**Kick-off: four-axis dual-station glue dispenser**

Small box makers still brush cold glue by hand, or stand idle while a machine runs. We want a floor-standing machine that sprays cold glue on paper boxes and board along taught paths. The operator loads one station while the other is glued. We sell through dealers, about 200 machines a year, and they install and repair with hand tools and catalogue parts.

**Work**
- Each station supports board up to 350 x 550 mm, with glue anywhere within 350 x 400 mm of the stop corner.
- Work is up to 75 mm high. The nozzle must get to 45 mm above it, and above flat board too.
- Load: 5 kg a station, 2 kg at the tool.
- Loading height 800 to 1,000 mm.

**Motion**
- 500 mm/s in both horizontal directions, reached in 0.1 s; 200 mm/s vertically.
- Customers fit angled nozzles, so the tool turns half a turn each way, at 360 degrees/s.
- Repeatability 0.2 mm.
- A badly taught path will drive the nozzle sideways into something. Nothing may stay bent.

**Glue and supplies**
- 25 ml/min of 0.5 Pa s glue; 6 litres a shift without refilling.
- 220 V single phase, 800 W at most; air at 5 bar through G1/4.

**Place**
- Floor space 1.4 m wide by 1.3 m deep, including all that moves while it glues.
- It goes under a 2.1 m doorway, and two people roll it into place: 250 kg at most.
- Paper dust and glue drips must not reach the guides.
- An emergency stop at each station, to IEC 60204-1. Releasing it must start nothing.

**Cost**
Factory cost under 4,500 euros.

Our works does sheet metal, welding, coating, turning and milling. Suppliers nearby cast, forge, mould, extrude, thermoform, grind, heat-treat, cut wood and plastics and make circuit boards; motion and air parts come from catalogues.

# The design

## Loads first

1. **Acceleration sets the drives.** 500 mm/s in 0.1 s is 5 m/s². I estimate 9.8 kg for a head, of which 3.7 kg moves vertically, and 6.7 kg for a table with its carriage. With payload, they come to 11.8 and 11.7 kg and need up to 11.8 x 5 = 59 N plus friction.

2. **The sideways crash sets the tool's strength.** A nozzle pressed against something takes what the horizontal drives give from rest; a hit at speed can be harder.

## One head, two moving tables

3. **One head runs across on X, and each table runs front to back on its own Y axis.** Two complete heads would need eight motors and a second valve; this layout needs five motors. The other choice is a beam that travels over fixed tables. Its core, rails and motor add about 9.5 kg, so 21 kg x 5 = 106 N would nearly use up a 110 N drive before friction, and the beam would sweep over the operator's arms.

4. **Strokes.** X travels 850 mm, each Y 500 mm and Z 100 mm. The tables measure 426 x 636 mm, with 12 mm fences on the inner and rear edges.

## Belts where it is long, a screw where it hangs

5. **X, Y1 and Y2 share one drive.** A 10 mm lead screw would turn at 3,000 rpm for 500 mm/s, where a stepper has little torque left. A 24-tooth 3M pulley moves 72 mm a turn and needs 417 rpm. There a 2.2 N m closed-loop stepper gives 1.26 N m, or 110 N, against 59 N plus friction; from rest it gives 170 N. Steppers instead of servos serve the cost aim.

6. **The motor bears no belt pull.** Each strand is set to 180 N, so neither goes slack at 170 N. That loads the pulley with 360 N, too much for a NEMA 23 shaft. The pulley therefore has its own C45 shaft in a 6001 and a 6000 bearing, and a coupling joins it to the motor.

7. **Z has a 12 x 10 ball screw and a brake.** The hanging 5.7 kg weighs 56 N, and accelerating it takes 11 N more; the drive gives 250 N. The screw can run backwards, but 56 N x 10 mm / 2π is only 0.09 N m on a 1 N m brake. One size 15 rail fits beside the screw in a base 86 mm wide.

## Glue stays off the rails

8. **The table reaches round a fixed cover.** Bellows would clog with glue. Each Y bed lies in a window of the deck under a steel cover 33 mm high. The carriage's wings pass 2 mm below the cover's skirts and carry two bearers outside it, so drips land on cover or deck. The table top comes to 897 mm.

9. **Tables are 10 mm phenolic laminate.** It needs no coating against wet glue, and weighs about half as much as aluminium of that thickness.

## A welded frame that may be slightly crooked

10. **Cabinet.** Folded 2 mm posts and 45 mm square tubes are welded with the side panels and deck. Machining the whole frame would cost too much. Instead, the pads and column caps are drilled after welding, and beds and beam lie on shims of 0.5 to 1.5 mm, are squared and then dowelled.

11. **Beam.** The head hangs forward and twists the beam, so its core is a closed extruded box, 73 mm deep. It stands on 40 x 80 x 3 mm columns. The 59 N of X, shared by two columns, bends them about 0.05 mm, before the frame's own give.

## A nozzle that turns, and gets pushed aside

12. **R drives its shaft directly.** A 2 kg tool 30 mm off the axis needs about 0.11 N m to reach 360 degrees/s in 0.1 s. The motor gives 0.7 N m, which leaves the rest for twisting hoses.

13. **The shaft is 12 mm quenched and tempered 42CrMo4.** X and Y, each with 170 N, together press the nozzle with 240 N. This acts 367 mm below the shaft's weakest section: 88 N m on 170 mm³ is 520 MPa, and this steel yields at 900. Normalised C45 would stay bent. An 18 mm spacer, in a bearing block 36 mm tall, sets the load centres of the two 7001 bearings 38 mm apart, so the lower one sees 240 x 408 / 38 = 2.6 kN of its 3.0 kN. A 7 mm spacer would set them 27 mm apart and put 3.6 kN on it.

## Glue, air, leads and stopping

14. **An 8 litre pressure tank stands on the cabinet floor**, in a ring that keeps it from sliding; on the head it would more than double the moving mass. Solenoids on the head switch needle air and atomising air.

15. **Electrics have their own box at the back**, walled off from the tank. The rear panel is its lid. Head leads and hoses rise in the right column and run through a chain on the beam; the R leads cross to the front box in a conduit. Valve hoses hang in a free loop.

16. **Stopping.** Either stop button drops the motor supply, the valves and the brake supply through a safety relay. Restart takes reset, homing and a start button.

## Making 200 a year

- Sawn tube and bar: rails, cross members, columns, bearers, battens, fences, tool bar. Constant sections, with holes only.
- Laser and brake: posts, deck, doors, covers, control box. No press tools, which serves the cost aim.
- Extrusion: Y beds, Y carriages, X core. The die forms the belt channels; rail seats carry stock for skimming.
- Milled 6061: X carriage, end blocks, end plates, Z and R plates, clamps, tensioners. Drive housings get both bearing seats in one set-up.
- Turned: shafts, axles, idlers, spacers, index disc.
- Routed laminate: tables, pendant plate. Laser-cut stainless: shims.
- Bought: motors, rails, belts, ball screw, bearings, chain, valve, tank, air unit, controls, castors.

## Assembly and service

1. Weld the frame, drill pads and caps, powder coat.
2. Fit castors, feet, the wired electrical plate, air unit and tank.
3. Build the Y beds on the bench; lower, shim, dowel and seal them; add carriages, covers and tables.
4. Set up the beam the same way; build X and lay the chain on it.
5. Build Z on the X carriage, then R, tool bar and valve.
6. Draw in leads and hoses; fit doors and panels; test the stops; home the axes.

The right head cover carries nothing and comes off alone for the ball screw. The rear panel can stand on the floor with its leads on.

## Check against the brief

- Board 350 x 550: met, 414 x 624 mm inside the fences.
- Glue area 350 x 400: met, 389 x 458 mm at the worst tool angle. The table's front strip only supports.
- Work height: met, nozzle 37 to 137 mm above the table; 45 to 120 are needed.
- 5 kg a station: met by calculation. With the load at the middle of the rear edge the bearers sag about 0.7 mm; with all of it on a rear corner the nearer one sags about 2.5 mm, without yielding.
- 2 kg at the tool, speeds and acceleration: drives suffice by calculation; to be tested.
- Half a turn each way: met. Only the hoses limit it, and within 10 degrees of either end the controller relies on its stored side. Turning the tool by hand with the power off can defeat that and wind up the hoses, so an end stop or a multi-turn absolute encoder must be added.
- Repeatability: to be tested; one encoder count is 72 / 4,000 = 0.018 mm.
- Sideways crash: shaft and bearings hold the 240 N of X and Y pushing together by calculation. The tool bar's joint does not: its two M5 screws, 18 mm apart, take 240 x 294 / 18 = 3.9 kN each across them, where friction holds about 1 kN. The bar would slip askew, so dowels must pin it to the clamp. The screws of the valve plate and the valve holder are also loaded beyond friction, with about 1.1 and 1.4 kN each, so these joints need dowels too. Hits at speed and the other parts are to be tested. A downward crash is a weak spot: Z's 500 N peak at a table's rear edge would yield the bearers, so Z's driver must get a lower current limit, which is not set yet. It must leave the 67 N that lifting takes, plus friction; its value is to be found by test.
- Glue flow: estimated 33 ml/min at 3 bar through hose and nozzle, less what the fittings take; to be tested. Six litres: met, 8.
- Floor space: met with the doors shut and without guards, about 1,240 x 1,136 of 1,400 x 1,300 mm. Whether guards and gates fit in the 160 mm of width and 164 mm of depth left is open. Light curtains would not: a hand at 2,000 mm/s covers 200 mm in the 0.1 s that a table takes to stop. The tables run 242 mm out behind the cabinet.
- Doorway: met, about 1,880 of 2,100 mm. Loading height: met, 897 mm, between 800 and 1,000.
- Mass: estimated 170 to 190 kg without guards and gates; to be weighed with them. Three 100 kg castors would carry the limit.
- Power: 660 W of supplies at 85 % efficiency draws 776 of 800 W; to be tested. Air: met, G1/4 unit; of the 5 bar, the tank needs 3 and atomising at most 2.5.
- Dust and drips: to be tested.
- Stops: one at each station; releasing it starts nothing, as the relay waits for reset; the circuit is to be tested to the standard. Guarding is missed: head and tables can strike or trap someone. Before release, fixed guards must close the sides and back and keep a loader's hands from the other station, and a gate at the front of each station must stay locked while its table, or the head on that side, can move; the risk assessment must settle their distances. The stop and start buttons must move from the deck, where the gates would shut them in, to the outside. The model does not have these changes yet: it has no guards or gates, and the buttons are still on the deck.
- Dealer repair: motors, belts, valve and controls are catalogue parts held by screws or clips. Pressed bearings and the ball screw's machined ends are beyond hand tools, so built drives, tensioners with their idlers, and machined ball screws must be stocked as spares.
- Cost: not costed; it must be worked out against the 4,500 euros before release, and guards and gates add to it. One head, steppers, shared belt drives and tool-free sheet metal serve it.

design.py (build123d, millimetres) builds the pieces and their assembly, and ends with product, the parts list, where each made piece names the folder of its shop programs. Its other words: bodies: what moves as one, the first standing still; joins: how the copies of a body hold; joints: a tree, each at 0 in the pose drawn; stops: copies that meet at the end of a range; couples: gears, screws, belts and cables; cables: drawn only; order: each copy with the way it comes from, and how far; show: about six seconds of the product at work; carries: the load of its use; yearly: how many are made in a year; spec: the ratings, loads, sizes and flows of such a product; drives: what moves each axis; tools: tool points with their payload; tolerances: datums, sizes and fits that matter, by piece. Part 1 of 5:

FILE: design.py
"""Dual-station glue sprayer: a head with X, Z and R axes over two tables, Y1 and Y2, on a welded cabinet."""

import math
from collections import defaultdict

from build123d import *


def pm(half, middle=0):
    """The two values that lie half to each side of middle."""
    return (middle - half, middle + half)


def grid(first, second):
    return [(a, b) for a in first for b in second]


def row(count, pitch, middle=0):
    return [middle + pitch * (k - (count - 1) / 2) for k in range(count)]


# ---------------------------------------------------------------- standard sizes
SHEET = 1.2
CLEAR = {3: 3.4, 4: 4.5, 5: 5.5, 6: 6.6, 8: 9}
COARSE = {6: 7, 8: 10}  # clearance holes over welded seats
COUNTERBORE = {3: 6, 4: 8, 5: 10, 6: 11}
PITCH = {3: 0.5, 4: 0.7, 5: 0.8, 6: 1, 8: 1.25, 16: 2}
CLINCH_HOLE, STANDOFF_HOLE = 5.4, 4.2
LEAD_IN = 0.5
MOTOR_SIDE, MOTOR_BOLTS, MOTOR_PILOT, MOTOR_FLANGE = 57, 47.14, 38.1, 5  # NEMA 23
MOTOR_SEAT, MOTOR_SOCKET = 38.2, 35
SHAFT_D, SHAFT_L, SHAFT_FLAT = 8, 25, 3.5
RAIL_W, RAIL_H, RAIL_PITCH, RAIL_GRIP = 15, 12.5, 60, 7.2  # profile rail EGR15U
BLOCK_W, BLOCK_L, BLOCK_H, BLOCK_BOLTS, BLOCK_THREAD = 34, 57, 24, 26, 6  # block EGH15CA
BEARING_BORE, BEARING_D, BEARING_W = 10, 26, 8  # bearings 6000 and 7000
LARGE_BORE, LARGE_D = 12, 28  # bearings 6001 and 7001
COUPLING_L, COUPLING_SETS = 30, (6, 24)
DOWEL_L, DOWEL_PLAY, SHIM = 16, 0.05, 1
BUTTON_D = 19  # panel buttons M19 x 1

# ---------------------------------------------------------------- cabinet
HALF_W, HALF_D = 500, 430
FRAME_Z, DECK_Z, DECK_T = 113, 850, 3
CORNER, POST_T, POST_SIDE = 17, 2, 65
OPENING = 450  # half the width between the posts
TUBE, TUBE_WALL, TUBE_R = 45, 2, 3
SLOPE, SLOPE_DROP, LIP, SLOPE_HOLE = 25, 15, 30, (-120, 16)
SLOPE_RUN = SLOPE_DROP / math.tan(math.radians(SLOPE))
SILL_Z, MID_RAIL_Z = FRAME_Z + TUBE, 651
WALL_X, WALL_H = HALF_W - POST_T, DECK_Z - DECK_T - FRAME_Z
SIDE_RAIL_L, FLOOR_T = 760, 2
CROSS_Z, PAD_T, PAD_SIZE = 783 - SHIM, 8, (160, 30)
COLUMN_W, COLUMN_D, COLUMN_WALL, COLUMN_R, COLUMN_Y, COLUMN_TOP = 40, 80, 3, 5, 373, 1350 - SHIM
COLUMN_X = WALL_X - COLUMN_W / 2
CAP_T, CAP_L, CAP_PLAY = 10, 100, 2
CORNER_PLATE_T = 10
FOOT_AT, FOOT_LIFT = (475, 393), 11
WELD_NUT_HOLE = 19  # takes the collar of a DIN 929 M16 weld nut
CASTOR_AT, CASTOR_HOLES, CASTOR_TRAIL, WHEEL_D = (324, 385), grid(pm(37), pm(21)), 28, 75
CASTOR_H = FRAME_Z - CORNER_PLATE_T
RECESS_AT, RECESS_W, RECESS_H, RECESS_D = (211, 337), 300, 272, 68
PORT_AT, PORT_HOLE = (-125, 594), 40
SIDE_SCREW_Z, EARTH_Y, JUNCTION_Y, JUNCTION_SCREWS = 796, -399, -339, grid(pm(14), [0])
BAR_W, BAR_T, BAR_EDGE = 20, 5, 7
BAR_XS = (-442, -265, 0, 265, 442)
PANEL_Y, PANEL_SPAN = -412, (MID_RAIL_Z + TUBE, DECK_Z - LIP)
REAR_SPAN = (SILL_Z, DECK_Z - LIP)
BUTTON_XS, BUTTON_Z = (-120, 114, 222), -4
ROCKER_HOLE = (28, 22)
RATING_AT, RATING_SIZE, RATING_T, RATING_RIVETS = (-328, -1), (128, 86), 0.8, grid(pm(59), pm(38))
STATION_AT, STATION_SIZE, STATION_SCREWS = (465, -305), (50, 115), grid(pm(19), pm(51))
STOP_Y, START_Y = 13, -27
DOOR_W, DOOR_H, DOOR_D, DOOR_X, WASHER_T = 445, 489, 20, 224.5, 1.6
DOOR_Z = SILL_Z + WASHER_T + DOOR_H / 2
HINGE_X, HINGE_BLOCK, HINGE_H, HINGE_L, HINGE_R, DOOR_SWING = 437, 14, 20, 120, 1.5, 122
HINGE_IN = SHEET + HINGE_BLOCK / 2
PULL_X, PULL_SIZE, PULL_HOLE = 59 - DOOR_X, (46, 120), (34, 106)
CATCH_Y, CATCH_XS, STRIKER, STRIKER_T = 28, pm(20), 22, 2
FAN_AT, FAN_HOLES, INLET_AT = (200, 80), grid(pm(52.5), pm(52.5)), (270, -90)
REAR_EARTH, CASE_EARTH = (320, -120), (360, 370)
CASE_X, CASE_W, CASE_H, CASE_D, CASE_GAP = -30, 810, 495, 150, 5  # the control box
REAR_Y = HALF_D - 3
CASE_Y, CASE_Z = REAR_Y - CASE_GAP - CASE_D, SILL_Z + FLOOR_T + CASE_H / 2
LUG_T, STUD_L, PLATE_STUD_L, PLATE_STAND = 0.8, 10, 16, 6
PLATE_Z, PLATE_SIZE, PLATE_T = 405, (790, 440), 3
PLATE_Y = CASE_Y + SHEET + PLATE_STAND + PLATE_T
PLATE_STUDS = grid(pm(380), pm(207))
ENTRY_OUTS, ENTRY_ROWS, ENTRY_SIZE, ENTRY_Z = row(5, 12, 40), row(3, 12), (66, 42), {-1: 410, 1: 620}
UPPER_ROW, LOWER_ROW = 125, -130
DRIVER_XS, DRIVER_HOLES = row(5, -55, -250), grid([0], pm(56))
CONTROLLER_X, CONTROLLER_HOLES = 250, grid(pm(94), pm(50))
SUPPLY_X, SUPPLY_HOLES = 250, grid(pm(115), pm(40))
DIN_X, DIN_L, DIN_XS = -160, 440, row(3, 205)
BOARD_X, BOARD_SIZE, BOARD_T, BOARD_HOLES, STANDOFF_H = 10, (110, 80), 1.6, grid(pm(50), pm(35)), 10
AIR_AT, AIR_OUT, AIR_HOLES = (177, 332), 33, grid(pm(24), [48])
AIR_PASS, AIR_PASS_HOLE = (300, 452), 20
TANK_AT, TANK_R, RING_PLAY, RING_T, RING_H = (280, -200), 100, 2, 2, 80
PENDANT_AT, PENDANT_T, PENDANT_PLATE_T = (359, 1100), 20, 12
PENDANT_EDGE = [(37, 0, 10), (39, 95, 60), (52, 130, 40), (53, 213, 8)]
PENDANT_SCREWS, PEG_Z = grid([COLUMN_Y - PENDANT_AT[0]], (30, 180)), 226
PEG_D, KEYHOLE_D, PENDANT_LIFT, PENDANT_EAR = 7, 12.5, 6.5, (4, 12)

# ---------------------------------------------------------------- belt axes: x across, y along (motor at +y), z up from the rail seat
BED_T, CHANNEL, SHOULDER = 14, 7, (4, 2.5)
PULLEY_TEETH, BELT_PITCH, PULLEY_R, FLANGE_R = 24, 3, 11.08, 14  # HTD 3M
GROOVE_R, IDLER_GROOVE_D = PULLEY_R - 0.3, 2
GROOVES = [(GROOVE_R * math.cos(a), GROOVE_R * math.sin(a)) for a in row(PULLEY_TEETH, 2 * math.pi / PULLEY_TEETH, math.pi)]
BELT_Z, BELT_BACK, BELT_SQUEEZE = (1, 16), 1.3, 0.1
PULLEY_HUB_Z, PULLEY_SET_Z, PULLEY_FLAT = -8, -4.5, 4.5
DRIVE_TOP, DRIVE_BEARINGS, DRIVE_WEB, DRIVE_COUPLING, DRIVE_FACE = -8, (-19, -37), (-39, -37.3), -70, -82
CIRCLIP_Z, CIRCLIP_GROOVE = DRIVE_BEARINGS[0] + BEARING_W, (29.4, 1.3)  # DIN 472 28
IDLER_IN, IDLER_SEAT, IDLER_TOP = 30, 3, 18
TENSION_T, TENSION_SCREWS, TENSION_LUG, TENSION_CHEEK, JACK_Z = 5, grid(pm(19), [-10]), (-24, -15), (19.2, 23), 6
ANCHOR_L, ANCHOR_TEETH, JAW_YS, JAW_SCREWS, JAW_T = 38, 12, pm(9.5), grid(pm(5), [19.5]), 4
ANCHOR_SCREWS, CARRIAGE_GRIP, BUTTON_SEAT = grid([5], JAW_YS), 3, 8.5
SENSOR_X, SENSOR_SCREWS, SENSOR_BASE, SENSOR_LEAD = -2.5, grid([0], pm(9.5)), 4, 21
VANE_SCREWS = grid([-9], pm(4))
BUMPER_L, BUMPER_X = 8, -24

Y_TRAVEL, Y_AT = 500, (220, 11)
Y_HOME = -Y_TRAVEL / 2
Y_BED, Y_CHANNEL, Y_RAILS, Y_RAIL_L, Y_RAIL_HOLES = (75, 392), 32, pm(50), 750, 13
Y_MOTOR, Y_END, Y_FEET, Y_FOOT_XS = 360, 378, row(3, 260, 20), pm(67.5)
Y_CAP_W, Y_CAP_END, Y_COVER_Z, Y_SKIRT_Z = 80, 410, 31.5, 22
Y_END_T, Y_END_W = Y_CAP_END - SHEET - Y_END, Y_CAP_W - 2 * SHEET
Y_END_SCREWS, Y_COVER_SCREWS, Y_CAP_SCREWS = grid(pm(40), [7]), grid(pm(40), [21]), grid(pm(25), [12])
Y_CARRIAGE_L, Y_WEB, Y_WING, Y_STEP = 202, 6, (12, 20), (68, 75)
Y_BUMPER_L, Y_BUMPER_Z, Y_STRIKER = 25, 22.5, 12  # a finger has 27 between carriage and end block (ISO 13854)
Y_DOWEL_X, BED_SLIT, DECK_PLAY = 23, 1, 2
BEARER_X, BEARER_W, BEARER_SPAN, BEARER_SCREWS = 89, 12, (-150, 350), row(3, 90)
TABLE_Z, TABLE_T, TABLE_X, TABLE_Y = 37, 10, (-208, 218), (-225, 411)
TABLE_SCREWS = (-120, -30, 230, 320)
BATTEN_X, BATTEN_SIZE, BATTEN_SCREWS = 135, (20, 590, 8), row(3, 270)
FENCE_W, FENCE_H = 12, 8
SIDE_FENCE_L, SIDE_FENCE_SCREWS = TABLE_Y[1] - TABLE_Y[0] - FENCE_W - 2, row(5, 148)
REAR_FENCE_L, REAR_FENCE_SCREWS = TABLE_X[1] - TABLE_X[0], row(3, 200)

X_TRAVEL, BEAM_Y, BEAM_Z = 850, 340, 1405
X_HOME = -X_TRAVEL / 2
X_END, X_END_T, X_CHANNEL, X_RAILS, X_RAIL_L, X_RAIL_HOLES = 495, 8, 27, pm(36), 980, 17
CORE_D, CORE_TOP, CORE_WALL, CORE_FLOOR = 73, 54, 5, 6
CORE_FOOT = COLUMN_TOP + CAP_T + SHIM - BEAM_Z
CORE_BOLTS, CORE_DOWEL, CABLE_WAY = grid((410, 440), (27, 55)), (425, 41), ((463, 491), (18, 64))
CAP_SPAN = (BED_T + CAP_PLAY, CORE_D - CAP_PLAY)
X_MOTOR, X_BLOCKS, X_CARRIAGE_SPAN, X_CARRIAGE_T = 466, pm(30), pm(60), 8
MOTOR_WINDOW, WINDOW_R = (pm(30), (X_MOTOR - 40, X_END + 10)), 7
X_END_SCREWS = grid([7], pm(42))
BEAM_FRONT, BEAM_HALF, BEAM_FLAT, BEAM_LEAN = -45, 55, 35, 9
X_FRONT_SCREWS, X_CAP_SCREWS = grid(pm(X_END + X_END_T / 2), pm(28)), grid([-37], (-14, 26))
X_REAR_SCREWS = grid(row(3, 360), pm(25))
CHAIN_Y, CHAIN_START, CHAIN_LINKS, CHAIN_PITCH, CHAIN_W, CHAIN_H, CHAIN_R = 374, -490, 25, 35, 40, 22, 69
CHAIN_Z = BEAM_Z + CORE_TOP + SHEET
CHAIN_AXIS = 3 + CHAIN_H / 2 + CHAIN_R
CHAIN_SCREWS, BEND_SCREWS = grid([CHAIN_LINKS * CHAIN_PITCH - 15], pm(10)), grid(pm(8, -3), [CHAIN_R - 22])
CHAIN_WINDOW, GROMMET_LIP, LANES = (31, 21), 1.5, row(4, 7)

# ---------------------------------------------------------------- head: the datum is the middle of its back, at the beam's height
HEAD_Y, RIB_Z, RIB_T = 290, 62, 10
Z_TRAVEL, Z_HALF, Z_FRONT, Z_TOP = 100, 43, -52, 239
Z_BASE_Y, Z_BASE_Z, Z_CHANNEL, Z_FLOOR = (-10, 2), (-130, 96), (-7, 35), -4
Z_MOUNT_LAND, Z_MOUNT_FLOOR = grid([-37], pm(RIB_Z)), grid((1, 28), pm(RIB_Z))
Z_END_SCREWS, Z_DOWELS, Z_FOOT_T, MOTOR_PLATE_T = grid((-37, -17), [-4]), [(-27, -4), (23, -1)], 7, 10
Z_RAIL_AT, Z_RAIL_L, Z_RAIL_HOLES, Z_BLOCKS = (-23.5, -17), 224, 4, (4, 62)
SCREW_AT, SCREW_LEAD, Z_BEARING_TOP, Z_BLOCK_H = (14, -21.5), 10, 44, 24  # ball screw 12 x 10
Z_BLOCK_SCREWS, CAP_SCREWS, BEARING_CAP_T = grid(pm(15), [-20]), grid(pm(14.5), pm(11.5)), 3
CAP_GAP = 0.3  # the outer rings stand proud, so that the cap clamps them at any width tolerance
COUPLING_Z, MOTOR_Z, SPIGOT_Z = 21, 62, (10, 34)  # above the bearings
NUT_D, NUT_BORE, NUT_Z, NUT_FLANGE = 24, 25, -8, 8  # the nut floats in its bore until it is screwed tight
NUT_SCREWS = [(16 * math.cos(math.radians(a)), 16 * math.sin(math.radians(a))) for a in (30, 150, 210, 330)]
SLIDE_Y, SLIDE_Z, SLIDE_STEP, SLIDE_RIBS = (-49, -39), (-20, 86), 75, pm(35)
SLIDE_SCREWS, SLIDE_SUNK = grid(SLIDE_RIBS, (28, 38.5, 62)), 4
Z_BUMPER, Z_SENSOR, Z_VANE_SCREWS = (-28, -43), (35.8, -24), grid((18, 26), [-44])
HEAD_JUNCTION = (-18, 84)
HOUSING_Z, HOUSING_Y, BOX_Y, BOX_TOP = 93, 103, 148, 163
Z_SIDE_SCREWS, Z_PLATE_SCREWS, BOX_SCREWS = grid([-2], (-85, 5)), grid((20, 60), [101]), grid((112, 134), [101])
Z_FRONT_SCREWS, Z_FOOT_SCREWS = grid(pm(19), [101]), grid(pm(15), [-40])
Z_LID_HOLE = (2, 120)
Z_LID_EDGE, Z_LID_SCREWS, Z_WALL_SCREWS = 25, grid([33], (-35, 45)), grid(pm(28), [111])
VENT, VENT_LEAN, VENT_PITCH = (32, 3), 65, 10.5
GLAND_D, REAR_GLAND_Y = 32, 45
HOSE_SLOT, HOSE_SLOT_AT = (50, 20), (10, 202)
REGULATOR_Z, REGULATOR_Y, REGULATOR_PORTS = 131, 124, pm(9)
SOLENOID_XS, SOLENOID_Y, SOLENOID_H, SOLENOID_SCREWS = (52, 76), 112, 32, [(-7, 12), (7, 12)]
SHELF_T, ROOF_NUTS, WALL_NUTS = 3, [(17, 77)], grid((-25, 17), [92])
SHELF_SCREWS = ROOF_NUTS + WALL_NUTS
UNION_AT, UNION_D, UNION_SPAN = (29, 136), 14, (-15, 12)
R_Y, R_PLATE_Y, R_BEARING_TOP, R_BLOCK_H = -100, (-65, -55), 35, 36
R_BLOCK_SCREWS, R_MOTOR_SCREWS = grid(pm(26.5), (5.5, 28.5)), grid(row(3, 14), [92])
R_NOSE, R_FLANGE_T = (19.5, -17), 12
R_SPACER = 18
R_HALF, R_FRONT, R_COVER_Z, R_COVER_SCREWS = 45, -143, (58, 268), grid([-60.5], (72, 91, 135))
DISC_R, DISC_T, DISC_HUB = 26, 2, 11
R_SHAFT_D, CLAMP_Z, CLAMP_H, CLAMP_SCREWS, CLAMP_GAP = 12, -77, 44, grid(pm(10.5), pm(16)), 0.5
CLAMP_SPLIT, CLAMP_FRONT, CLAMP_SUNK, CLAMP_SETS, CLAMP_FLAT = -4.5, -12, 3.5, grid([0], pm(10.5)), 5.5
TOOL_W, TOOL_BAR_Y, TOOL_BAR_Z, TOOL_BAR_SCREWS = 30, (24, 34), (-220, 20), grid([0], pm(9))
VALVE_PLATE_T, VALVE_PLATE_Z, VALVE_PLATE_SCREWS = 8, (-243, -163), grid([0], (-175, -200))
VALVE_D, VALVE_Y, VALVE_Z, NOZZLE_Z = 16, -12, -223, -71
HOLDER_H, HOLDER_SCREWS, HOLDER_SIDE_SCREW, VALVE_SCREWS = 26, grid([0], pm(6.5)), [(16, -3)], grid(pm(11.5), pm(7.5))

# ---------------------------------------------------------------- features
CUT = Mode.SUBTRACT
WAYS = {"+x": (1, 0, 0), "-x": (-1, 0, 0), "+y": (0, 1, 0), "-y": (0, -1, 0), "+z": (0, 0, 1), "-z": (0, 0, -1)}
TURNS = {"+x": (0, 90, 0), "-x": (0, -90, 0), "+y": (-90, 0, 0), "-y": (90, 0, 0), "+z": (0, 0, 0), "-z": (180, 0, 0)}


def shifted(points, by):
    return [(a + by[0], b + by[1]) for a, b in points]


def mirrored(half):
    """A closed outline from its right half."""
    return [*half, *((-p[0], *p[1:]) for p in reversed(half))]


def spots(way, level, points):
    """Places on the face at level that looks that way; points are the two other coordinates."""
    k = "xyz".index(way[1])
    return [Location((*p[:k], level, *p[k:]), TURNS[way]) for p in points]


def outline(points):
    """A sketch through points (a, b) or (a, b, corner radius)."""
    with BuildSketch() as sketch:
        with BuildLine():
            Polyline(*[p[:2] for p in points], close=True)
        make_face()
        for a, b, radius in (p for p in points if len(p) > 2):
            fillet(sketch.vertices().sort_by_distance((a, b, 0))[0], radius)
    return sketch.sketch


def rounded(a, b, radius):
    with BuildSketch() as sketch:
        with Locations((sum(a) / 2, sum(b) / 2)):
            RectangleRounded(abs(a[1] - a[0]), abs(b[1] - b[0]), radius)
    return sketch.sketch


def slots(points, length, width, angle=0):
    with BuildSketch() as sketch:
        with Locations(*points):
            SlotOverall(length, width, rotation=angle)
    return sketch.sketch


def hexagon(across):
    with BuildSketch() as sketch:
        RegularPolygon(across / 2, 6, major_radius=False)
    return sketch.sketch


def folded(line, t=SHEET, radius=None):
    """The section of a bent sheet; the metal lies left of the line."""
    radius = radius or t
    points = [Vector(*p) for p in line]
    runs = [(b - a).normalized() for a, b in zip(points, points[1:])]
    near, far = [], []
    for p, a, b in zip(points, [runs[0], *runs], [*runs, runs[-1]]):
        q = p + Vector(-a.Y - b.Y, a.X + b.X) * (t / (1 + a.dot(b)))
        turn = a.cross(b).Z
        radii = ((), ()) if abs(turn) < 1e-9 else ((radius + t,), (radius,))[:: 1 if turn > 0 else -1]
        near.append((p.X, p.Y, *radii[0]))
        far.append((q.X, q.Y, *radii[1]))
    return outline(near + far[::-1])


def prism(axis, span, sketch, mode=Mode.ADD):
    """Extrudes a sketch, drawn in the two other coordinates, over span along an axis."""
    low = min(span)
    plane = {"x": Plane.YZ.offset(low), "y": Plane.XZ.offset(-low), "z": Plane.XY.offset(low)}[axis]
    extrude(plane * sketch, amount=max(span) - low, dir=WAYS["+" + axis], mode=mode)


def block(x, y, z, mode=Mode.ADD):
    with Locations((sum(x) / 2, sum(y) / 2, sum(z) / 2)):
        Box(*(abs(b - a) for a, b in (x, y, z)), mode=mode)


def turned(profile, mode=Mode.ADD):
    """Revolves a profile of (radius, z) about Z."""
    revolve(Plane.XZ * outline(profile), Axis.Z, mode=mode)


def boss(way, level, points, d, height):
    with Locations(*spots(way, level, points)):
        Cylinder(d / 2, height, align=(Align.CENTER, Align.CENTER, Align.MIN))


def drill(way, level, points, d, depth):
    with Locations(*spots(way, level, points)):
        Cylinder(d / 2, depth, align=(Align.CENTER, Align.CENTER, Align.MAX), mode=CUT)


def counterbore(way, level, points, size, depth, sunk):
    drill(way, level, points, CLEAR[size], depth)
    drill(way, level, points, COUNTERBORE[size], sunk)


def cone(way, level, points, d, mouth):
    with Locations(*spots(way, level, points)):
        Cone(d / 2, mouth / 2, (mouth - d) / 2, align=(Align.CENTER, Align.CENTER, Align.MAX), mode=CUT)


def countersink(way, level, points, size, depth):
    """Clearance holes for ISO 10642 screws."""
    drill(way, level, points, CLEAR[size], depth)
    cone(way, level, points, CLEAR[size], 2.24 * size)


def seat(way, level, points, d, depth):
    """A bore with a lead-in."""
    drill(way, level, points, d, depth)
    cone(way, level, points, d, d + 2 * LEAD_IN)


def tray(width, height, depth):
    """A sheet in the XZ plane with four flanges toward +Y."""
    inset = 2 * SHEET + 0.6
    w, h = width / 2, height / 2
    prism("z", pm(h - inset), folded([(-w, depth), (-w, 0), (w, 0), (w, depth)]))
    prism("x", pm(w - inset), folded([(depth, h), (0, h), (0, -h), (depth, -h)]))


def tube(axis, span, w=TUBE, h=TUBE, wall=TUBE_WALL, radius=TUBE_R):
    prism(axis, span, rounded(pm(w / 2), pm(h / 2), radius))
    prism(axis, span, rounded(pm(w / 2 - wall), pm(h / 2 - wall), radius - wall), CUT)


def vents(span, ys, z):
    prism("x", span, slots(grid(ys, [z]), *VENT, -VENT_LEAN), CUT)


CENTRE = [(0, 0)]
MOTOR_HOLES = grid(pm(MOTOR_BOLTS / 2), pm(MOTOR_BOLTS / 2))
BLOCK_HOLES = grid(pm(BLOCK_BOLTS / 2), pm(BLOCK_BOLTS / 2))


def block_holes(centres):
    return [p for centre in centres for p in shifted(BLOCK_HOLES, centre)]


def panel_screws(span):
    return grid(BAR_XS, pm((span[1] - span[0]) / 2 - BAR_EDGE))


def both_ends(points):
    return [(s * x, y) for x, y in points for s in pm(1)]


# ---------------------------------------------------------------- cabinet pieces
def post_section():
    inner = OPENING - HALF_W
    return folded([(inner, TUBE), (inner, 0), (-CORNER, 0), (0, CORNER), (0, POST_SIDE)], POST_T)


def front_post():
    """The right front post about its corner; two ears follow the slope of the deck."""
    rise = math.tan(math.radians(SLOPE))
    edge = DECK_Z - SLOPE_DROP - DECK_T / math.cos(math.radians(SLOPE)) - FRAME_Z - 0.2
    low = edge + 2
    facet = Plane((-CORNER, 0, 0), x_dir=(1, 1, 0), z_dir=(1, -1, 0))
    along = rise / math.sqrt(2)
    with BuildPart() as post:
        prism("z", (0, low), post_section())
        prism("x", (-POST_T, 0), outline([(CORNER + 3, low), (POST_SIDE, low), (POST_SIDE, WALL_H), ((WALL_H - edge) / rise, WALL_H), (CORNER + 3, edge + rise * (CORNER + 3))]))
        extrude(facet * outline([(2 / along, low), (21, low), (21, edge + 21 * along)]), amount=POST_T, dir=(-1, 1, 0))
    return post.part


def make_front_post_right():
    with BuildPart() as post:
        add(front_post())
        drill("+x", 0, [(EARTH_Y + HALF_D, SIDE_SCREW_Z - FRAME_Z)], CLEAR[4], POST_T)
    return post.part


def make_front_post_left():
    with BuildPart() as post:
        mirror(front_post(), Plane.YZ)
    return post.part


def make_rear_post():
    with BuildPart() as post:
        prism("z", (0, WALL_H), post_section())
    return post.part


def make_sill_rail():
    with BuildPart() as rail:
        tube("x", pm(OPENING))
        drill("+z", TUBE / 2, grid(pm(HINGE_X), [HINGE_IN - TUBE / 2]), 6.2, TUBE_WALL)
        drill("+z", TUBE / 2, grid(CATCH_XS, [CATCH_Y - TUBE / 2]), 3.2, TUBE_WALL)
    return rail.part


def make_mid_rail():
    with BuildPart() as rail:
        tube("x", pm(OPENING))
        drill("-z", -TUBE / 2, grid(pm(HINGE_X), [HINGE_IN - TUBE / 2]), 6.2, TUBE_WALL)
    return rail.part


def make_rear_rail():
    with BuildPart() as rail:
        tube("x", pm(OPENING))
    return rail.part


def make_side_rail():
    with BuildPart() as rail:
        tube("y", pm(SIDE_RAIL_L / 2))
    return rail.part


def make_cross_member():
    with BuildPart() as member:
        tube("x", pm(WALL_X - 4))
        drill("+z", TUBE / 2, [(x + hole, 0) for x in pm(Y_AT[0]) for hole in (*Y_FOOT_XS, Y_DOWEL_X)], 10, TUBE_WALL)  # run-out for the pads' taps and reamer
    return member.part


def make_axis_pad():
    with BuildPart() as pad:
        block(pm(PAD_SIZE[0] / 2), pm(PAD_SIZE[1] / 2), (0, PAD_T))
        drill("+z", PAD_T, grid((*Y_FOOT_XS, Y_DOWEL_X), [0]), 6, PAD_T)
    return pad.part


def make_bed_shim():
    with BuildPart() as shim:
        prism("z", (0, SHIM), rounded(pm(Y_BED[0]), pm(PAD_SIZE[1] / 2), 2))
        drill("+z", SHIM, grid((*Y_FOOT_XS, Y_DOWEL_X), [0]), COARSE[6], SHIM)
    return shim.part


def make_corner_plate():
    """Carries a castor, at its origin, and a levelling foot."""
    end = HALF_W - 4 - CASTOR_AT[0]
    with BuildPart() as plate:
        prism("z", pm(CORNER_PLATE_T / 2), outline([(-52, -35, 4), (end, -35, 4), (end, 26), (end - 9, 35), (-52, 35, 4)]))
        drill("+z", CORNER_PLATE_T / 2, CASTOR_HOLES, 8, CORNER_PLATE_T)
        drill("+z", CORNER_PLATE_T / 2, [(FOOT_AT[0] - CASTOR_AT[0], FOOT_AT[1] - CASTOR_AT[1])], WELD_NUT_HOLE, CORNER_PLATE_T)
    return plate.part


def make_floor():
    x, y = WALL_X - 15, HALF_D - TUBE + 8
    with BuildPart() as floor:
        prism("z", (0, FLOOR_T), outline(mirrored([(OPENING - 2, -y), (OPENING - 2, 30 - y, 2), (x, 30 - y), (x, y - 30), (OPENING - 2, y - 30, 2), (OPENING - 2, y)])))
    return floor.part


def make_tank_ring():
    """Keeps the tank from sliding and tipping when the machine is rolled."""
    r = TANK_R + RING_PLAY
    with BuildPart() as hoop:
        turned([(r, 0), (r + RING_T, 0), (r + RING_T, RING_H), (r, RING_H)])
    return hoop.part


def make_control_box():
    """Walls the electrics off from the tank and the deck; the rear panel is its lid."""
    with BuildPart() as box:
        tray(CASE_W, CASE_H, CASE_D)
        for s, z in ENTRY_Z.items():
            window = rounded(pm(ENTRY_SIZE[0] / 2, PLATE_Y + ENTRY_OUTS[2] - CASE_Y), pm(ENTRY_SIZE[1] / 2, z - CASE_Z), 3)
            prism("x", (s * (CASE_W / 2 - SHEET), s * CASE_W / 2), window, CUT)
    return box.part


def make_side_panel_left():
    with BuildPart() as panel:
        block((0, SHEET), pm(HALF_D - POST_SIDE - 0.3), (0, WALL_H))
    return panel.part


def make_side_panel_right():
    with BuildPart() as panel:
        add(make_side_panel_left())
        prism("x", (0, SHEET), rounded(pm(RECESS_W / 2 - SHEET, RECESS_AT[0]), pm(RECESS_H / 2 - SHEET, RECESS_AT[1] - FRAME_Z), 2), CUT)
        drill("+x", SHEET, [(PORT_AT[0], PORT_AT[1] - FRAME_Z)], PORT_HOLE, SHEET)
        drill("+x", SHEET, shifted(JUNCTION_SCREWS, (JUNCTION_Y, SIDE_SCREW_Z - FRAME_Z)), CLEAR[4], SHEET)
    return panel.part


def make_recess_box():
    back = (-RECESS_AT[0], -RECESS_AT[1])
    with BuildPart() as box:
        tray(RECESS_W, RECESS_H, RECESS_D)
        drill("-y", 0, [(-y, z) for y, z in shifted(shifted(AIR_HOLES, AIR_AT), back)], CLINCH_HOLE, SHEET)
        drill("-y", 0, [(-y, z) for y, z in shifted([AIR_PASS], back)], AIR_PASS_HOLE, SHEET)
    return box.part


def make_deck():
    """The origin is the middle of its top."""
    slope = Plane((0, -HALF_D, -SLOPE_DROP), x_dir=(1, 0, 0), z_dir=(0, -math.sin(math.radians(SLOPE)), math.cos(math.radians(SLOPE))))
    stretch, lip_end, thick = 1 / math.cos(math.radians(SLOPE)), OPENING - 0.3, (-DECK_T, 0)
    with BuildPart() as deck:
        prism("x", pm(HALF_W), folded([(HALF_D, -LIP), (HALF_D, 0), (SLOPE_RUN - HALF_D, 0), (-HALF_D, -SLOPE_DROP), (-HALF_D, -LIP)], DECK_T))
        with Locations(slope * Pos(*SLOPE_HOLE)):
            Cylinder(2.5, 2 * DECK_T, mode=CUT)
        for s in pm(1):
            front = [(lip_end, -40), (HALF_W, -40), (HALF_W, CORNER * stretch), (HALF_W - CORNER + 4, 4 * stretch), (lip_end, 4 * stretch)]
            extrude(slope * outline([(s * x, v) for x, v in front]), amount=LIP, both=True, mode=CUT)
            block((s * (lip_end - DECK_T), s * HALF_W), (HALF_D - 8, HALF_D), (-LIP, 0), CUT)
            block((s * lip_end, s * HALF_W), (HALF_D - 8, HALF_D), thick)
            prism("z", thick, outline([(s * (HALF_W - CORNER), HALF_D), (s * HALF_W, HALF_D), (s * HALF_W, HALF_D - CORNER)]), CUT)
            block((s * (WALL_X - COLUMN_W - 0.3), s * HALF_W), pm(COLUMN_D / 2 + 0.3, COLUMN_Y), thick, CUT)
            prism("z", thick, rounded(pm(Y_BED[0] + BED_SLIT, s * Y_AT[0]), pm(Y_BED[1] + BED_SLIT, Y_AT[1]), 2), CUT)
            station = (s * STATION_AT[0], STATION_AT[1])
            drill("+z", 0, shifted(grid([0], (STOP_Y, START_Y)), station), 28, DECK_T)
            drill("+z", 0, shifted(STATION_SCREWS, station), 3, DECK_T)
    return deck.part


def make_column_left():
    with BuildPart() as column:
        tube("z", (0, COLUMN_TOP - CROSS_Z), COLUMN_W, COLUMN_D, COLUMN_WALL, COLUMN_R)
    return column.part


def make_column_right():
    with BuildPart() as column:
        add(make_column_left())
        drill("+x", COLUMN_W / 2, shifted(PENDANT_SCREWS, (PENDANT_AT[0] - COLUMN_Y, PENDANT_AT[1] - CROSS_Z)), 3, COLUMN_WALL)
    return column.part


def make_column_cap():
    """About the end of the beam's rail seat. It stands clear of the core's lip, the end plate and the cover, so that the beam can be squared."""
    (front, back), way = CAP_SPAN, CABLE_WAY[0][0] - X_END
    with BuildPart() as cap:
        prism("z", pm(CAP_T / 2), outline([(-CAP_L, front), (way, front), (way, CORE_D - 10, 5), (-CAP_PLAY, CORE_D - 10), (-CAP_PLAY, back), (-CAP_L, back)]))
        drill("+z", CAP_T / 2, shifted(CORE_BOLTS, (-X_END, 0)), 8, CAP_T)
        drill("+z", CAP_T / 2, shifted([CORE_DOWEL], (-X_END, 0)), 6, CAP_T)
    return cap.part


def make_beam_shim():
    with BuildPart() as shim:
        prism("z", pm(SHIM / 2), rounded((-CAP_L, CABLE_WAY[0][0] - X_END), CAP_SPAN, 2))
        drill("+z", SHIM / 2, shifted(CORE_BOLTS, (-X_END, 0)), COARSE[8], SHIM)
        drill("+z", SHIM / 2, shifted([CORE_DOWEL], (-X_END, 0)), COARSE[6], SHIM)
    return shim.part


def make_panel_bar():
    with BuildPart() as bar:
        block(pm(OPENING), (0, BAR_T), (0, BAR_W))
        drill("-y", 0, grid(BAR_XS, [BAR_EDGE]), 4, BAR_T)
    return bar.part


def make_control_panel():
    with BuildPart() as panel:
        prism("y", (0, SHEET), rounded(pm(OPENING - 1), pm((PANEL_SPAN[1] - PANEL_SPAN[0]) / 2 - 0.5), 1))
        drill("-y", 0, panel_screws(PANEL_SPAN), 5.2, SHEET)
        drill("-y", 0, grid(BUTTON_XS, [BUTTON_Z]), BUTTON_D + 0.3, SHEET)
        drill("-y", 0, shifted(RATING_RIVETS, RATING_AT), 2.2, SHEET)
        block(pm(ROCKER_HOLE[0] / 2), (0, SHEET), pm(ROCKER_HOLE[1] / 2, BUTTON_Z), CUT)
    return panel.part


def make_rating_plate():
    with BuildPart() as plate:
        prism("y", (-RATING_T, 0), rounded(pm(RATING_SIZE[0] / 2), pm(RATING_SIZE[1] / 2), 3))
        drill("+y", 0, RATING_RIVETS, 2.2, RATING_T)
    return plate.part


def make_rear_panel():
    with BuildPart() as panel:
        prism("y", (0, SHEET), rounded(pm(OPENING - 1), pm((REAR_SPAN[1] - REAR_SPAN[0]) / 2 - 0.5), 2))
        drill("-y", 0, panel_screws(REAR_SPAN), 5.2, SHEET)
        drill("-y", 0, [*shifted(FAN_HOLES, FAN_AT), REAR_EARTH], CLEAR[4], SHEET)
        drill("-y", 0, [INLET_AT], 16.3, SHEET)
        prism("y", (0, SHEET), slots(shifted(grid([0], row(9, 10)), FAN_AT) + grid(pm(250), row(8, 10, -250)), 90, 5), CUT)
    return panel.part


def make_button_plate():
    with BuildPart() as plate:
        prism("z", (0, SHEET), rounded(pm(STATION_SIZE[0] / 2), pm(STATION_SIZE[1] / 2), 3))
        drill("-z", 0, grid([0], (STOP_Y, START_Y)), BUTTON_D + 0.3, SHEET)
        drill("-z", 0, STATION_SCREWS, CLEAR[3], SHEET)
    return plate.part


def make_door():
    """The right door; turned over, it is the left one."""
    with BuildPart() as door:
        tray(DOOR_W, DOOR_H, DOOR_D)
        block(pm(PULL_HOLE[0] / 2, PULL_X), (0, SHEET), pm(PULL_HOLE[1] / 2), CUT)
        drill("+z", DOOR_H / 2, [(HINGE_X - DOOR_X, HINGE_IN)], CLEAR[6], DOOR_H)
    return door.part


def make_door_striker():
    """Closes the door's lower corner and gives the magnet a face."""
    with BuildPart() as striker:
        prism("y", (-STRIKER_T, 0), rounded(pm(STRIKER / 2), pm(STRIKER / 2), 2))
    return striker.part


def make_hinge_block():
    """Lies in the fold of the door, and backs the skin where the open door meets the post."""
    with BuildPart() as hinge:
        prism("x", (HINGE_BLOCK / 2 - HINGE_L, HINGE_BLOCK / 2), rounded(pm(HINGE_BLOCK / 2), pm(HINGE_H / 2), HINGE_R))
        drill("+z", HINGE_H / 2, CENTRE, 6.1, HINGE_H)
        drill("+y", HINGE_BLOCK / 2, CENTRE, 4, HINGE_BLOCK / 2)
    return hinge.part


def plate_screw_holes():
    drivers = [p for x in DRIVER_XS for p in shifted(DRIVER_HOLES, (x, UPPER_ROW))]
    return drivers + shifted(CONTROLLER_HOLES, (CONTROLLER_X, UPPER_ROW)) + shifted(SUPPLY_HOLES, (SUPPLY_X, LOWER_ROW))


def make_electrical_plate():
    with BuildPart() as plate:
        prism("y", (0, PLATE_T), rounded(pm(PLATE_SIZE[0] / 2), pm(PLATE_SIZE[1] / 2), 4))
        drill("-y", 0, PLATE_STUDS, COARSE[6], PLATE_T)
        drill("-y", 0, plate_screw_holes() + shifted(grid(DIN_XS, [0]), (DIN_X, LOWER_ROW)), 3, PLATE_T)
        drill("-y", 0, shifted(BOARD_HOLES, (BOARD_X, UPPER_ROW)), STANDOFF_HOLE, PLATE_T)
    return plate.part


def make_interface_board():
    with BuildPart() as board:
        block(pm(BOARD_SIZE[0] / 2), pm(BOARD_SIZE[1] / 2), (0, BOARD_T))
        drill("-z", 0, BOARD_HOLES, 3.2, BOARD_T)
    return board.part


def make_pendant_plate():
    top = PENDANT_EDGE[-1][1]
    with BuildPart() as plate:
        prism("x", (0, PENDANT_PLATE_T), outline(mirrored([*PENDANT_EDGE, (36, top, 6), (36, top + 26, 12)])))
        countersink("+x", PENDANT_PLATE_T, PENDANT_SCREWS, 3, PENDANT_PLATE_T)
        drill("+x", PENDANT_PLATE_T, [(0, PEG_Z)], 5, PENDANT_PLATE_T)
    return plate.part


PEG_PROFILE = [(0, -11.8), (2, -11.8), (2.5, -11.3), (2.5, -2), (1.9, -2), (1.9, 0), (PEG_D / 2, 0), (PEG_D / 2, 13), (5.5, 13), (5.5, 14.5), (5, 15), (0, 15)]


def make_pendant_peg():
    with BuildPart() as peg:
        turned(PEG_PROFILE)
    return peg.part


# ---------------------------------------------------------------- pieces that the three belt axes share
def bed_holes(rails, rail_holes, motor, end, home):
    """Rail, motor, tensioner and sensor holes of a bed."""
    drill("+z", 0, grid(rails, row(rail_holes, RAIL_PITCH)), 4, BED_T)
    drill("+z", 0, [(0, motor)], MOTOR_SEAT, BED_T)
    drill("+z", 0, shifted(MOTOR_HOLES, (0, motor)) + shifted(TENSION_SCREWS, (0, IDLER_IN - end)), 4, BED_T)
    drill("+z", 0, shifted(SENSOR_SCREWS, (SENSOR_X, home)), 3, BED_T)
    drill("+z", 0, [(SENSOR_X, home - SENSOR_LEAD)], 14, BED_T)


def bed_top(channel, rail):
    """The top of a bed from right to left, with its belt channel and the shoulder for the reference rail."""
    edge = rail - RAIL_W / 2
    return [(channel, 0), (channel, -CHANNEL), (-channel, -CHANNEL), (-channel, 0), (edge, 0), (edge, SHOULDER[1]), (edge - SHOULDER[0], SHOULDER[1]), (edge - SHOULDER[0], 0)]


def make_drive_housing():
    """Carries the pulley's shaft in a located 6001 and a floating 6000, so that the motor behind it bears no belt pull."""
    half, length = MOTOR_SIDE / 2, -BED_T - DRIVE_FACE
    with BuildPart() as housing:
        prism("z", (DRIVE_FACE, -BED_T), rounded(pm(half), pm(half), 4))
        boss("+z", -BED_T, CENTRE, MOTOR_PILOT, DRIVE_TOP + BED_T)
        seat("+z", DRIVE_TOP, CENTRE, LARGE_D, DRIVE_TOP - DRIVE_BEARINGS[0])
        drill("+z", DRIVE_TOP, CENTRE, BEARING_D, DRIVE_TOP - DRIVE_WEB[1])
        drill("-z", CIRCLIP_Z, CENTRE, *CIRCLIP_GROOVE)
        drill("-z", DRIVE_FACE, CENTRE, BEARING_D - 3, length)
        drill("-z", DRIVE_FACE, CENTRE, 30, DRIVE_WEB[0] - DRIVE_FACE)
        seat("-z", DRIVE_FACE, CENTRE, MOTOR_SEAT, 2.5)
        drill("-z", DRIVE_FACE, MOTOR_HOLES, 5, length)
        drill("+y", half, [(0, DRIVE_COUPLING + z) for z in COUPLING_SETS], 7, half)
    return housing.part


# The journals are k6 in their bearings; the pulley slides on.
JOURNAL_RS, PULLEY_SEAT_R, COLLAR_R = [d / 2 + 0.004 for d in (LARGE_BORE, BEARING_BORE)], BEARING_BORE / 2 - 0.01, 7.2
COLLAR_Z, SPIGOT_END = DRIVE_BEARINGS[1] + BEARING_W, DRIVE_COUPLING + COUPLING_L - 13
PULLEY_END = [(PULLEY_SEAT_R - LEAD_IN, IDLER_TOP), (PULLEY_SEAT_R, IDLER_TOP - LEAD_IN), (PULLEY_SEAT_R, PULLEY_HUB_Z), (5.7, PULLEY_HUB_Z), (JOURNAL_RS[0], CIRCLIP_Z + 1),
              (JOURNAL_RS[0], DRIVE_BEARINGS[0]), (COLLAR_R, DRIVE_BEARINGS[0])]
COUPLING_END = [(SHAFT_D / 2 - LEAD_IN, SPIGOT_END), (SHAFT_D / 2, SPIGOT_END + LEAD_IN), (SHAFT_D / 2, DRIVE_WEB[0]), (JOURNAL_RS[1], DRIVE_WEB[1]), (JOURNAL_RS[1], COLLAR_Z), (COLLAR_R, COLLAR_Z)]
DRIVE_FLATS = [(PULLEY_FLAT, (PULLEY_HUB_Z + 1, IDLER_TOP)), (SHAFT_FLAT, (SPIGOT_END, DRIVE_WEB[0] - 3))]


def make_pulley_shaft():
    with BuildPart() as shaft:
        turned([(0, SPIGOT_END), *COUPLING_END, *PULLEY_END[::-1], (0, IDLER_TOP)])
        for flat, span in DRIVE_FLATS:
            block(pm(5), (flat, 5), span, CUT)
    return shaft.part


AXLE_FOOT, AXLE_D = 10, 8


def make_tensioner():
    """A fork that holds the idler's axle at both ends."""
    top = TENSION_T - CHANNEL
    with BuildPart() as tensioner:
        block(pm(25), (TENSION_LUG[0], 10), (-CHANNEL, top))
        block(pm(12), TENSION_LUG, (top, TENSION_CHEEK[0]))
        block(pm(12), (TENSION_LUG[0], 10), TENSION_CHEEK)
        prism("z", (-CHANNEL, top), slots(TENSION_SCREWS, 9.5, CLEAR[4], 90), CUT)
        seat("-z", -CHANNEL, CENTRE, AXLE_FOOT, TENSION_T)
        drill("-z", TENSION_CHEEK[0], CENTRE, AXLE_D, TENSION_T)
        drill("-y", TENSION_LUG[0], [(0, JACK_Z)], 4, 10)
    return tensioner.part


# The foot is 0.03 over its reamed hole, and the bed shuts it in; the journal slides through the bearings into the upper cheek.
FOOT_R, AXLE_R = AXLE_FOOT / 2 + 0.015, AXLE_D / 2 - 0.005
AXLE_PROFILE = [(0, -6.8), (FOOT_R, -6.8), (FOOT_R, -2), (4.9, -1), (4.9, IDLER_SEAT), (AXLE_R, IDLER_SEAT), (AXLE_R, 22.3), (3.5, 22.8), (0, 22.8)]
IDLER_BORE = 15.99  # N7 seat of the 688 bearings
IDLER_PROFILE = [(7, -1), (FLANGE_R, -1), (FLANGE_R, 0.5), (PULLEY_R, 0.5), (PULLEY_R, 16.5), (FLANGE_R, 16.5), (FLANGE_R, IDLER_TOP), (8.5, IDLER_TOP), (IDLER_BORE / 2, 17.5), (IDLER_BORE / 2, IDLER_SEAT), (7, IDLER_SEAT)]


def make_idler_axle():
    with BuildPart() as axle:
        turned(AXLE_PROFILE)
    return axle.part


def make_idler():
    """Its grooves clear the belt's teeth, so the belt runs on its lands as it does on the pulley. They are drilled through both flanges."""
    with BuildPart() as idler:
        turned(IDLER_PROFILE)
        drill("+z", IDLER_TOP, GROOVES, IDLER_GROOVE_D, IDLER_TOP - IDLER_PROFILE[0][1])
    return idler.part


def make_belt_anchor():
    """Each end of the belt lies with six teeth in its grooves; the rebate passes over the home sensor."""
    with BuildPart() as anchor:
        block((0, PULLEY_R), pm(ANCHOR_L / 2), (0, BLOCK_H))
        block((0, 5.5), pm(ANCHOR_L / 2), (0, 9.5), CUT)
        prism("x", (PULLEY_R - 1.2, PULLEY_R), slots(grid(row(ANCHOR_TEETH, BELT_PITCH), [7]), 20, 1.9, 90), CUT)
        drill("+z", BLOCK_H, ANCHOR_SCREWS, 4, 11.5)
        drill("+x", PULLEY_R, [p for y in JAW_YS for p in shifted(JAW_SCREWS, (y, 0))], 3, PULLEY_R)
    return anchor.part


def make_belt_jaw():
    """Rocks on its heel and squeezes the belt's back."""
    face = BELT_BACK - BELT_SQUEEZE
    with BuildPart() as jaw:
        block((face, face + JAW_T), pm(JAW_YS[1] - 0.5), (0, BLOCK_H - 0.5))
        block((0, face), pm(JAW_YS[1] - 0.5), (BLOCK_H - 2, BLOCK_H - 0.5))
        drill("+x", face + JAW_T, JAW_SCREWS, CLEAR[3], JAW_T)
    return jaw.part


def make_home_vane():
    with BuildPart() as vane:
        prism("y", pm(9), folded([(SHEET / 2, 2), (SHEET / 2, BLOCK_H), (-14, BLOCK_H)]))
        drill("+z", BLOCK_H, VANE_SCREWS, CLEAR[3], SHEET)
    return vane.part


def carriage_holes(top, blocks):
    """Clearance holes, which let the blocks settle on their rails; their screws stop 1 short of the threads' ends."""
    drill("+z", top, block_holes(blocks) + ANCHOR_SCREWS, CLEAR[4], top - BLOCK_H)
    drill("+z", top, block_holes(blocks) + ANCHOR_SCREWS, BUTTON_SEAT, top - BLOCK_H - CARRIAGE_GRIP)
    drill("+z", top, shifted(VANE_SCREWS, (SENSOR_X, 0)), 3, top - BLOCK_H)


# ---------------------------------------------------------------- Y axes and tables
Y_SECTION = [(-Y_BED[0], -BED_T), (Y_BED[0], -BED_T), (Y_BED[0], 0), *bed_top(Y_CHANNEL, Y_RAILS[0]), (-Y_BED[0], 0)]
Y_DATUM, Y_RIB = Y_RAILS[0] - BLOCK_W / 2, pm(Y_STRIKER / 2, BUMPER_X)
Y_SADDLE = [(Y_STEP[0], BLOCK_H), (Y_STEP[0], Y_WING[0]), *mirrored([*grid([BEARER_X + BEARER_W / 2], Y_WING), (Y_STEP[1], Y_WING[1]), (Y_STEP[1], BLOCK_H + Y_WEB)]),
            (Y_DATUM, Y_WING[0]), (Y_DATUM, BLOCK_H), (Y_RIB[0], BLOCK_H), *grid(Y_RIB, [Y_BUMPER_Z - Y_STRIKER / 2]), (Y_RIB[1], BLOCK_H)]
Y_BLOCKS, Y_DOWELS = grid(Y_RAILS, pm(72)), grid([Y_DOWEL_X], Y_FEET[::2])

def make_y_bed():
    with BuildPart() as bed:
        prism("y", pm(Y_BED[1]), outline(Y_SECTION))
        bed_holes(Y_RAILS, Y_RAIL_HOLES, Y_MOTOR, Y_END, Y_HOME)
        drill("+z", 0, Y_DOWELS, 6, BED_T)
        drill("+z", 0, grid(Y_FOOT_XS, Y_FEET), COARSE[6], BED_T)
        drill("+z", 0, grid(Y_FOOT_XS, Y_FEET), COUNTERBORE[6], CHANNEL)
        drill("+z", 0, [(x, s * (Y_END + y)) for x, y in Y_END_SCREWS for s in pm(1)], 4, BED_T)
    return bed.part


def make_y_end_block():
    """About its inner face; either end of the bed takes it. It stands on the bed alone, and clears the deck with the thinnest shim."""
    with BuildPart() as end:
        prism("y", (0, Y_END_T), outline(mirrored([(Y_END_W - 0.3, DECK_PLAY), (Y_END_W - 0.3, Y_COVER_Z, 4)])))
        block(pm(Y_BED[0]), (0, Y_BED[1] - Y_END), (0, DECK_PLAY))
        for x in pm(Y_RAILS[1] + (RAIL_W + SHOULDER[0]) / 2):
            block(pm(SHOULDER[0] / 2 + 0.3, x), (0, Y_END_T), (0, SHOULDER[1] + 0.5), CUT)
        counterbore("+z", Y_COVER_Z, Y_END_SCREWS, 4, Y_COVER_Z, Y_COVER_Z - 8)
        drill("+z", Y_COVER_Z, Y_COVER_SCREWS, 3, 8)
        drill("+y", Y_END_T, Y_CAP_SCREWS, 3, 8)
        prism("y", (Y_END_T - 4.5, Y_END_T), slots(CENTRE, 2 * JACK_Z + COUNTERBORE[4], COUNTERBORE[4], 90), CUT)
        drill("+y", Y_END_T, [(0, JACK_Z)], CLEAR[4], Y_END_T)
        drill("-y", 0, grid(pm(BUMPER_X), [Y_BUMPER_Z]), 4, 10)
    return end.part


def make_y_end_cap():
    with BuildPart() as cap:
        prism("z", (DECK_PLAY, Y_COVER_Z + SHEET), folded([(Y_CAP_W + 0.3, -18), (Y_CAP_W + 0.3, 0), (-Y_CAP_W - 0.3, 0), (-Y_CAP_W - 0.3, -18)]))
        drill("+y", 0, Y_CAP_SCREWS, CLEAR[3], SHEET)
    return cap.part


def y_cover_screws():
    return [(x, s * (Y_END + y)) for x, y in Y_COVER_SCREWS for s in pm(1)]


def make_y_cover():
    half, top = Y_CAP_W - SHEET, Y_COVER_Z + SHEET
    with BuildPart() as cover:
        prism("y", pm(Y_CAP_END - 2.5), folded([(half, Y_SKIRT_Z), (half, top), (-half, top), (-half, Y_SKIRT_Z)], radius=2.4))
        drill("+z", top, y_cover_screws(), 3.8, SHEET)
    return cover.part


def make_y_carriage():
    """A saddle over the blocks; its wings pass under the skirts of the cover. One leg bears on the reference blocks, and the rib meets the bumpers."""
    top = BLOCK_H + Y_WEB
    with BuildPart() as carriage:
        prism("y", pm(Y_CARRIAGE_L / 2), outline(Y_SADDLE))
        carriage_holes(top, Y_BLOCKS)
        drill("+z", Y_WING[1], grid(pm(BEARER_X), BEARER_SCREWS), 4, Y_WING[1] - Y_WING[0])
    return carriage.part


def make_table_bearer():
    height = TABLE_Z - Y_WING[1]
    with BuildPart() as bearer:
        block(pm(BEARER_W / 2), BEARER_SPAN, (0, height))
        counterbore("+z", height, grid([0], BEARER_SCREWS), 4, height, height - 8)
        drill("+z", height, grid([0], TABLE_SCREWS), 6, height)
    return bearer.part


TABLE_MIDDLE = sum(TABLE_Y) / 2


def fences_at(side):
    """The middles of the inner and the rear fence, on the right (1) or left (-1) table."""
    return (side * (TABLE_X[0] + FENCE_W / 2), TABLE_MIDDLE - FENCE_W / 2), (side * sum(TABLE_X) / 2, TABLE_Y[1] - FENCE_W / 2)


def batten_screws():
    return shifted(grid(pm(BATTEN_X), BATTEN_SCREWS), (0, TABLE_MIDDLE))


def fence_screws(side):
    inner, rear = fences_at(side)
    return shifted(grid([0], SIDE_FENCE_SCREWS), inner) + shifted(grid(REAR_FENCE_SCREWS, [0]), rear)


def make_table_right():
    with BuildPart() as table:
        prism("z", (0, TABLE_T), rounded(TABLE_X, TABLE_Y, 2))
        countersink("+z", TABLE_T, grid(pm(BEARER_X), TABLE_SCREWS), 6, TABLE_T)
        drill("+z", TABLE_T, fence_screws(1) + batten_screws(), 4, TABLE_T)
    return table.part


def make_table_left():
    with BuildPart() as table:
        mirror(make_table_right(), Plane.YZ)
    return table.part


def strip(width, length, height, holes):
    with BuildPart() as bar:
        block(pm(width / 2), pm(length / 2), (0, height))
        drill("+z", height, grid([0], holes), CLEAR[4], height)
    return bar.part


def make_table_batten():
    return strip(*BATTEN_SIZE, BATTEN_SCREWS)


def make_side_fence():
    return strip(FENCE_W, SIDE_FENCE_L, FENCE_H, SIDE_FENCE_SCREWS)


def make_rear_fence():
    return strip(FENCE_W, REAR_FENCE_L, FENCE_H, REAR_FENCE_SCREWS)


# ---------------------------------------------------------------- X beam
X_SECTION = [(CORE_TOP, 0), *bed_top(X_CHANNEL, X_RAILS[0]), (-52, 0), (-52, -BED_T), (CORE_FOOT, -BED_T), (CORE_FOOT, -CORE_D), (CORE_TOP, -CORE_D)]
X_HOLLOW = [(CORE_FOOT + CORE_FLOOR, -BED_T), (CORE_FOOT + CORE_FLOOR, CORE_WALL - CORE_D), (CORE_TOP - CORE_WALL, CORE_WALL - CORE_D), (CORE_TOP - CORE_WALL, -BED_T)]


def make_x_core():
    """Drawn like a bed: +x is up, +y is left and +z is the front of the beam."""
    bolts, dowels = ([(x, -y) for x, y in both_ends(points)] for points in (CORE_BOLTS, [CORE_DOWEL]))
    with BuildPart() as core:
        prism("y", pm(X_END), outline(X_SECTION))
        prism("y", pm(X_END), outline(X_HOLLOW), CUT)
        bed_holes(X_RAILS, X_RAIL_HOLES, X_MOTOR, X_END, -X_HOME)
        drill("-x", CORE_FOOT, bolts, COARSE[8], CORE_FLOOR)
        drill("-x", CORE_FOOT, dowels, 6, CORE_FLOOR)
        drill("+x", CORE_TOP, bolts, 17, CORE_WALL)
        prism("x", (CORE_FOOT, CORE_TOP), rounded(*[(-a, -b) for a, b in CABLE_WAY], WINDOW_R), CUT)
        drill("+x", CORE_TOP, [(-CHAIN_START - x, BEAM_Y - CHAIN_Y - y) for x, y in CHAIN_SCREWS], 4, CORE_WALL)
        prism("z", (-CORE_D, CORE_WALL - CORE_D), rounded(*MOTOR_WINDOW, WINDOW_R), CUT)
        drill("-z", -CORE_D, [(z, x) for x, z in X_REAR_SCREWS], 4, CORE_WALL)
        for way, level in (("+y", X_END), ("-y", -X_END)):
            drill(way, level, [(z, -y) for y, z in X_END_SCREWS], 4, 12)
    return core.part


def make_x_carriage():
    """Its two ribs reach round the front cover to the head."""
    top, face, ear = BLOCK_H + X_CARRIAGE_T, BEAM_Y - HEAD_Y - Z_BASE_Y[1], RIB_Z + RIB_T / 2
    low, high = X_CARRIAGE_SPAN
    with BuildPart() as carriage:
        prism("z", (BLOCK_H, top), outline(mirrored([(55, low), (55, -Z_HALF - 12, 10), (ear, -Z_HALF), (ear, Z_HALF), (55, Z_HALF + 12, 10), (55, high)])))
        for x in pm(RIB_Z):
            block(pm(RIB_T / 2, x), pm(Z_HALF), (top, face))
        carriage_holes(top, grid(X_RAILS, X_BLOCKS))
        drill("+z", face, [(z, -x) for x, z in Z_MOUNT_LAND + Z_MOUNT_FLOOR], 4, 14)
    return carriage.part


X_BUMPERS = grid([-BLOCK_H - X_CARRIAGE_T / 2], pm(BUMPER_X))


def x_end_plate():
    front = BEAM_FRONT + SHEET
    with BuildPart() as plate:
        prism("x", (0, X_END_T), outline([(front, 34), (front, -34), (front + 10, -54), (CORE_D, -54), (CORE_D, 48), (front + 7, 48)]))
        countersink("+x", X_END_T, X_END_SCREWS, 4, X_END_T)
        drill("+x", X_END_T, X_CAP_SCREWS, 3, X_END_T)
        drill("+x", X_END_T, X_BUMPERS, 4, X_END_T)
        drill("-y", front, [(x - X_END, z) for x, z in X_FRONT_SCREWS if x > 0], 3, 8)
    return plate.part


def make_x_end_plate_right():
    with BuildPart() as plate:
        add(x_end_plate())
        counterbore("+x", X_END_T, [(-JACK_Z, 0)], 4, X_END_T, 4.5)
    return plate.part


def make_x_end_plate_left():
    with BuildPart() as plate:
        mirror(x_end_plate(), Plane.YZ)
    return plate.part
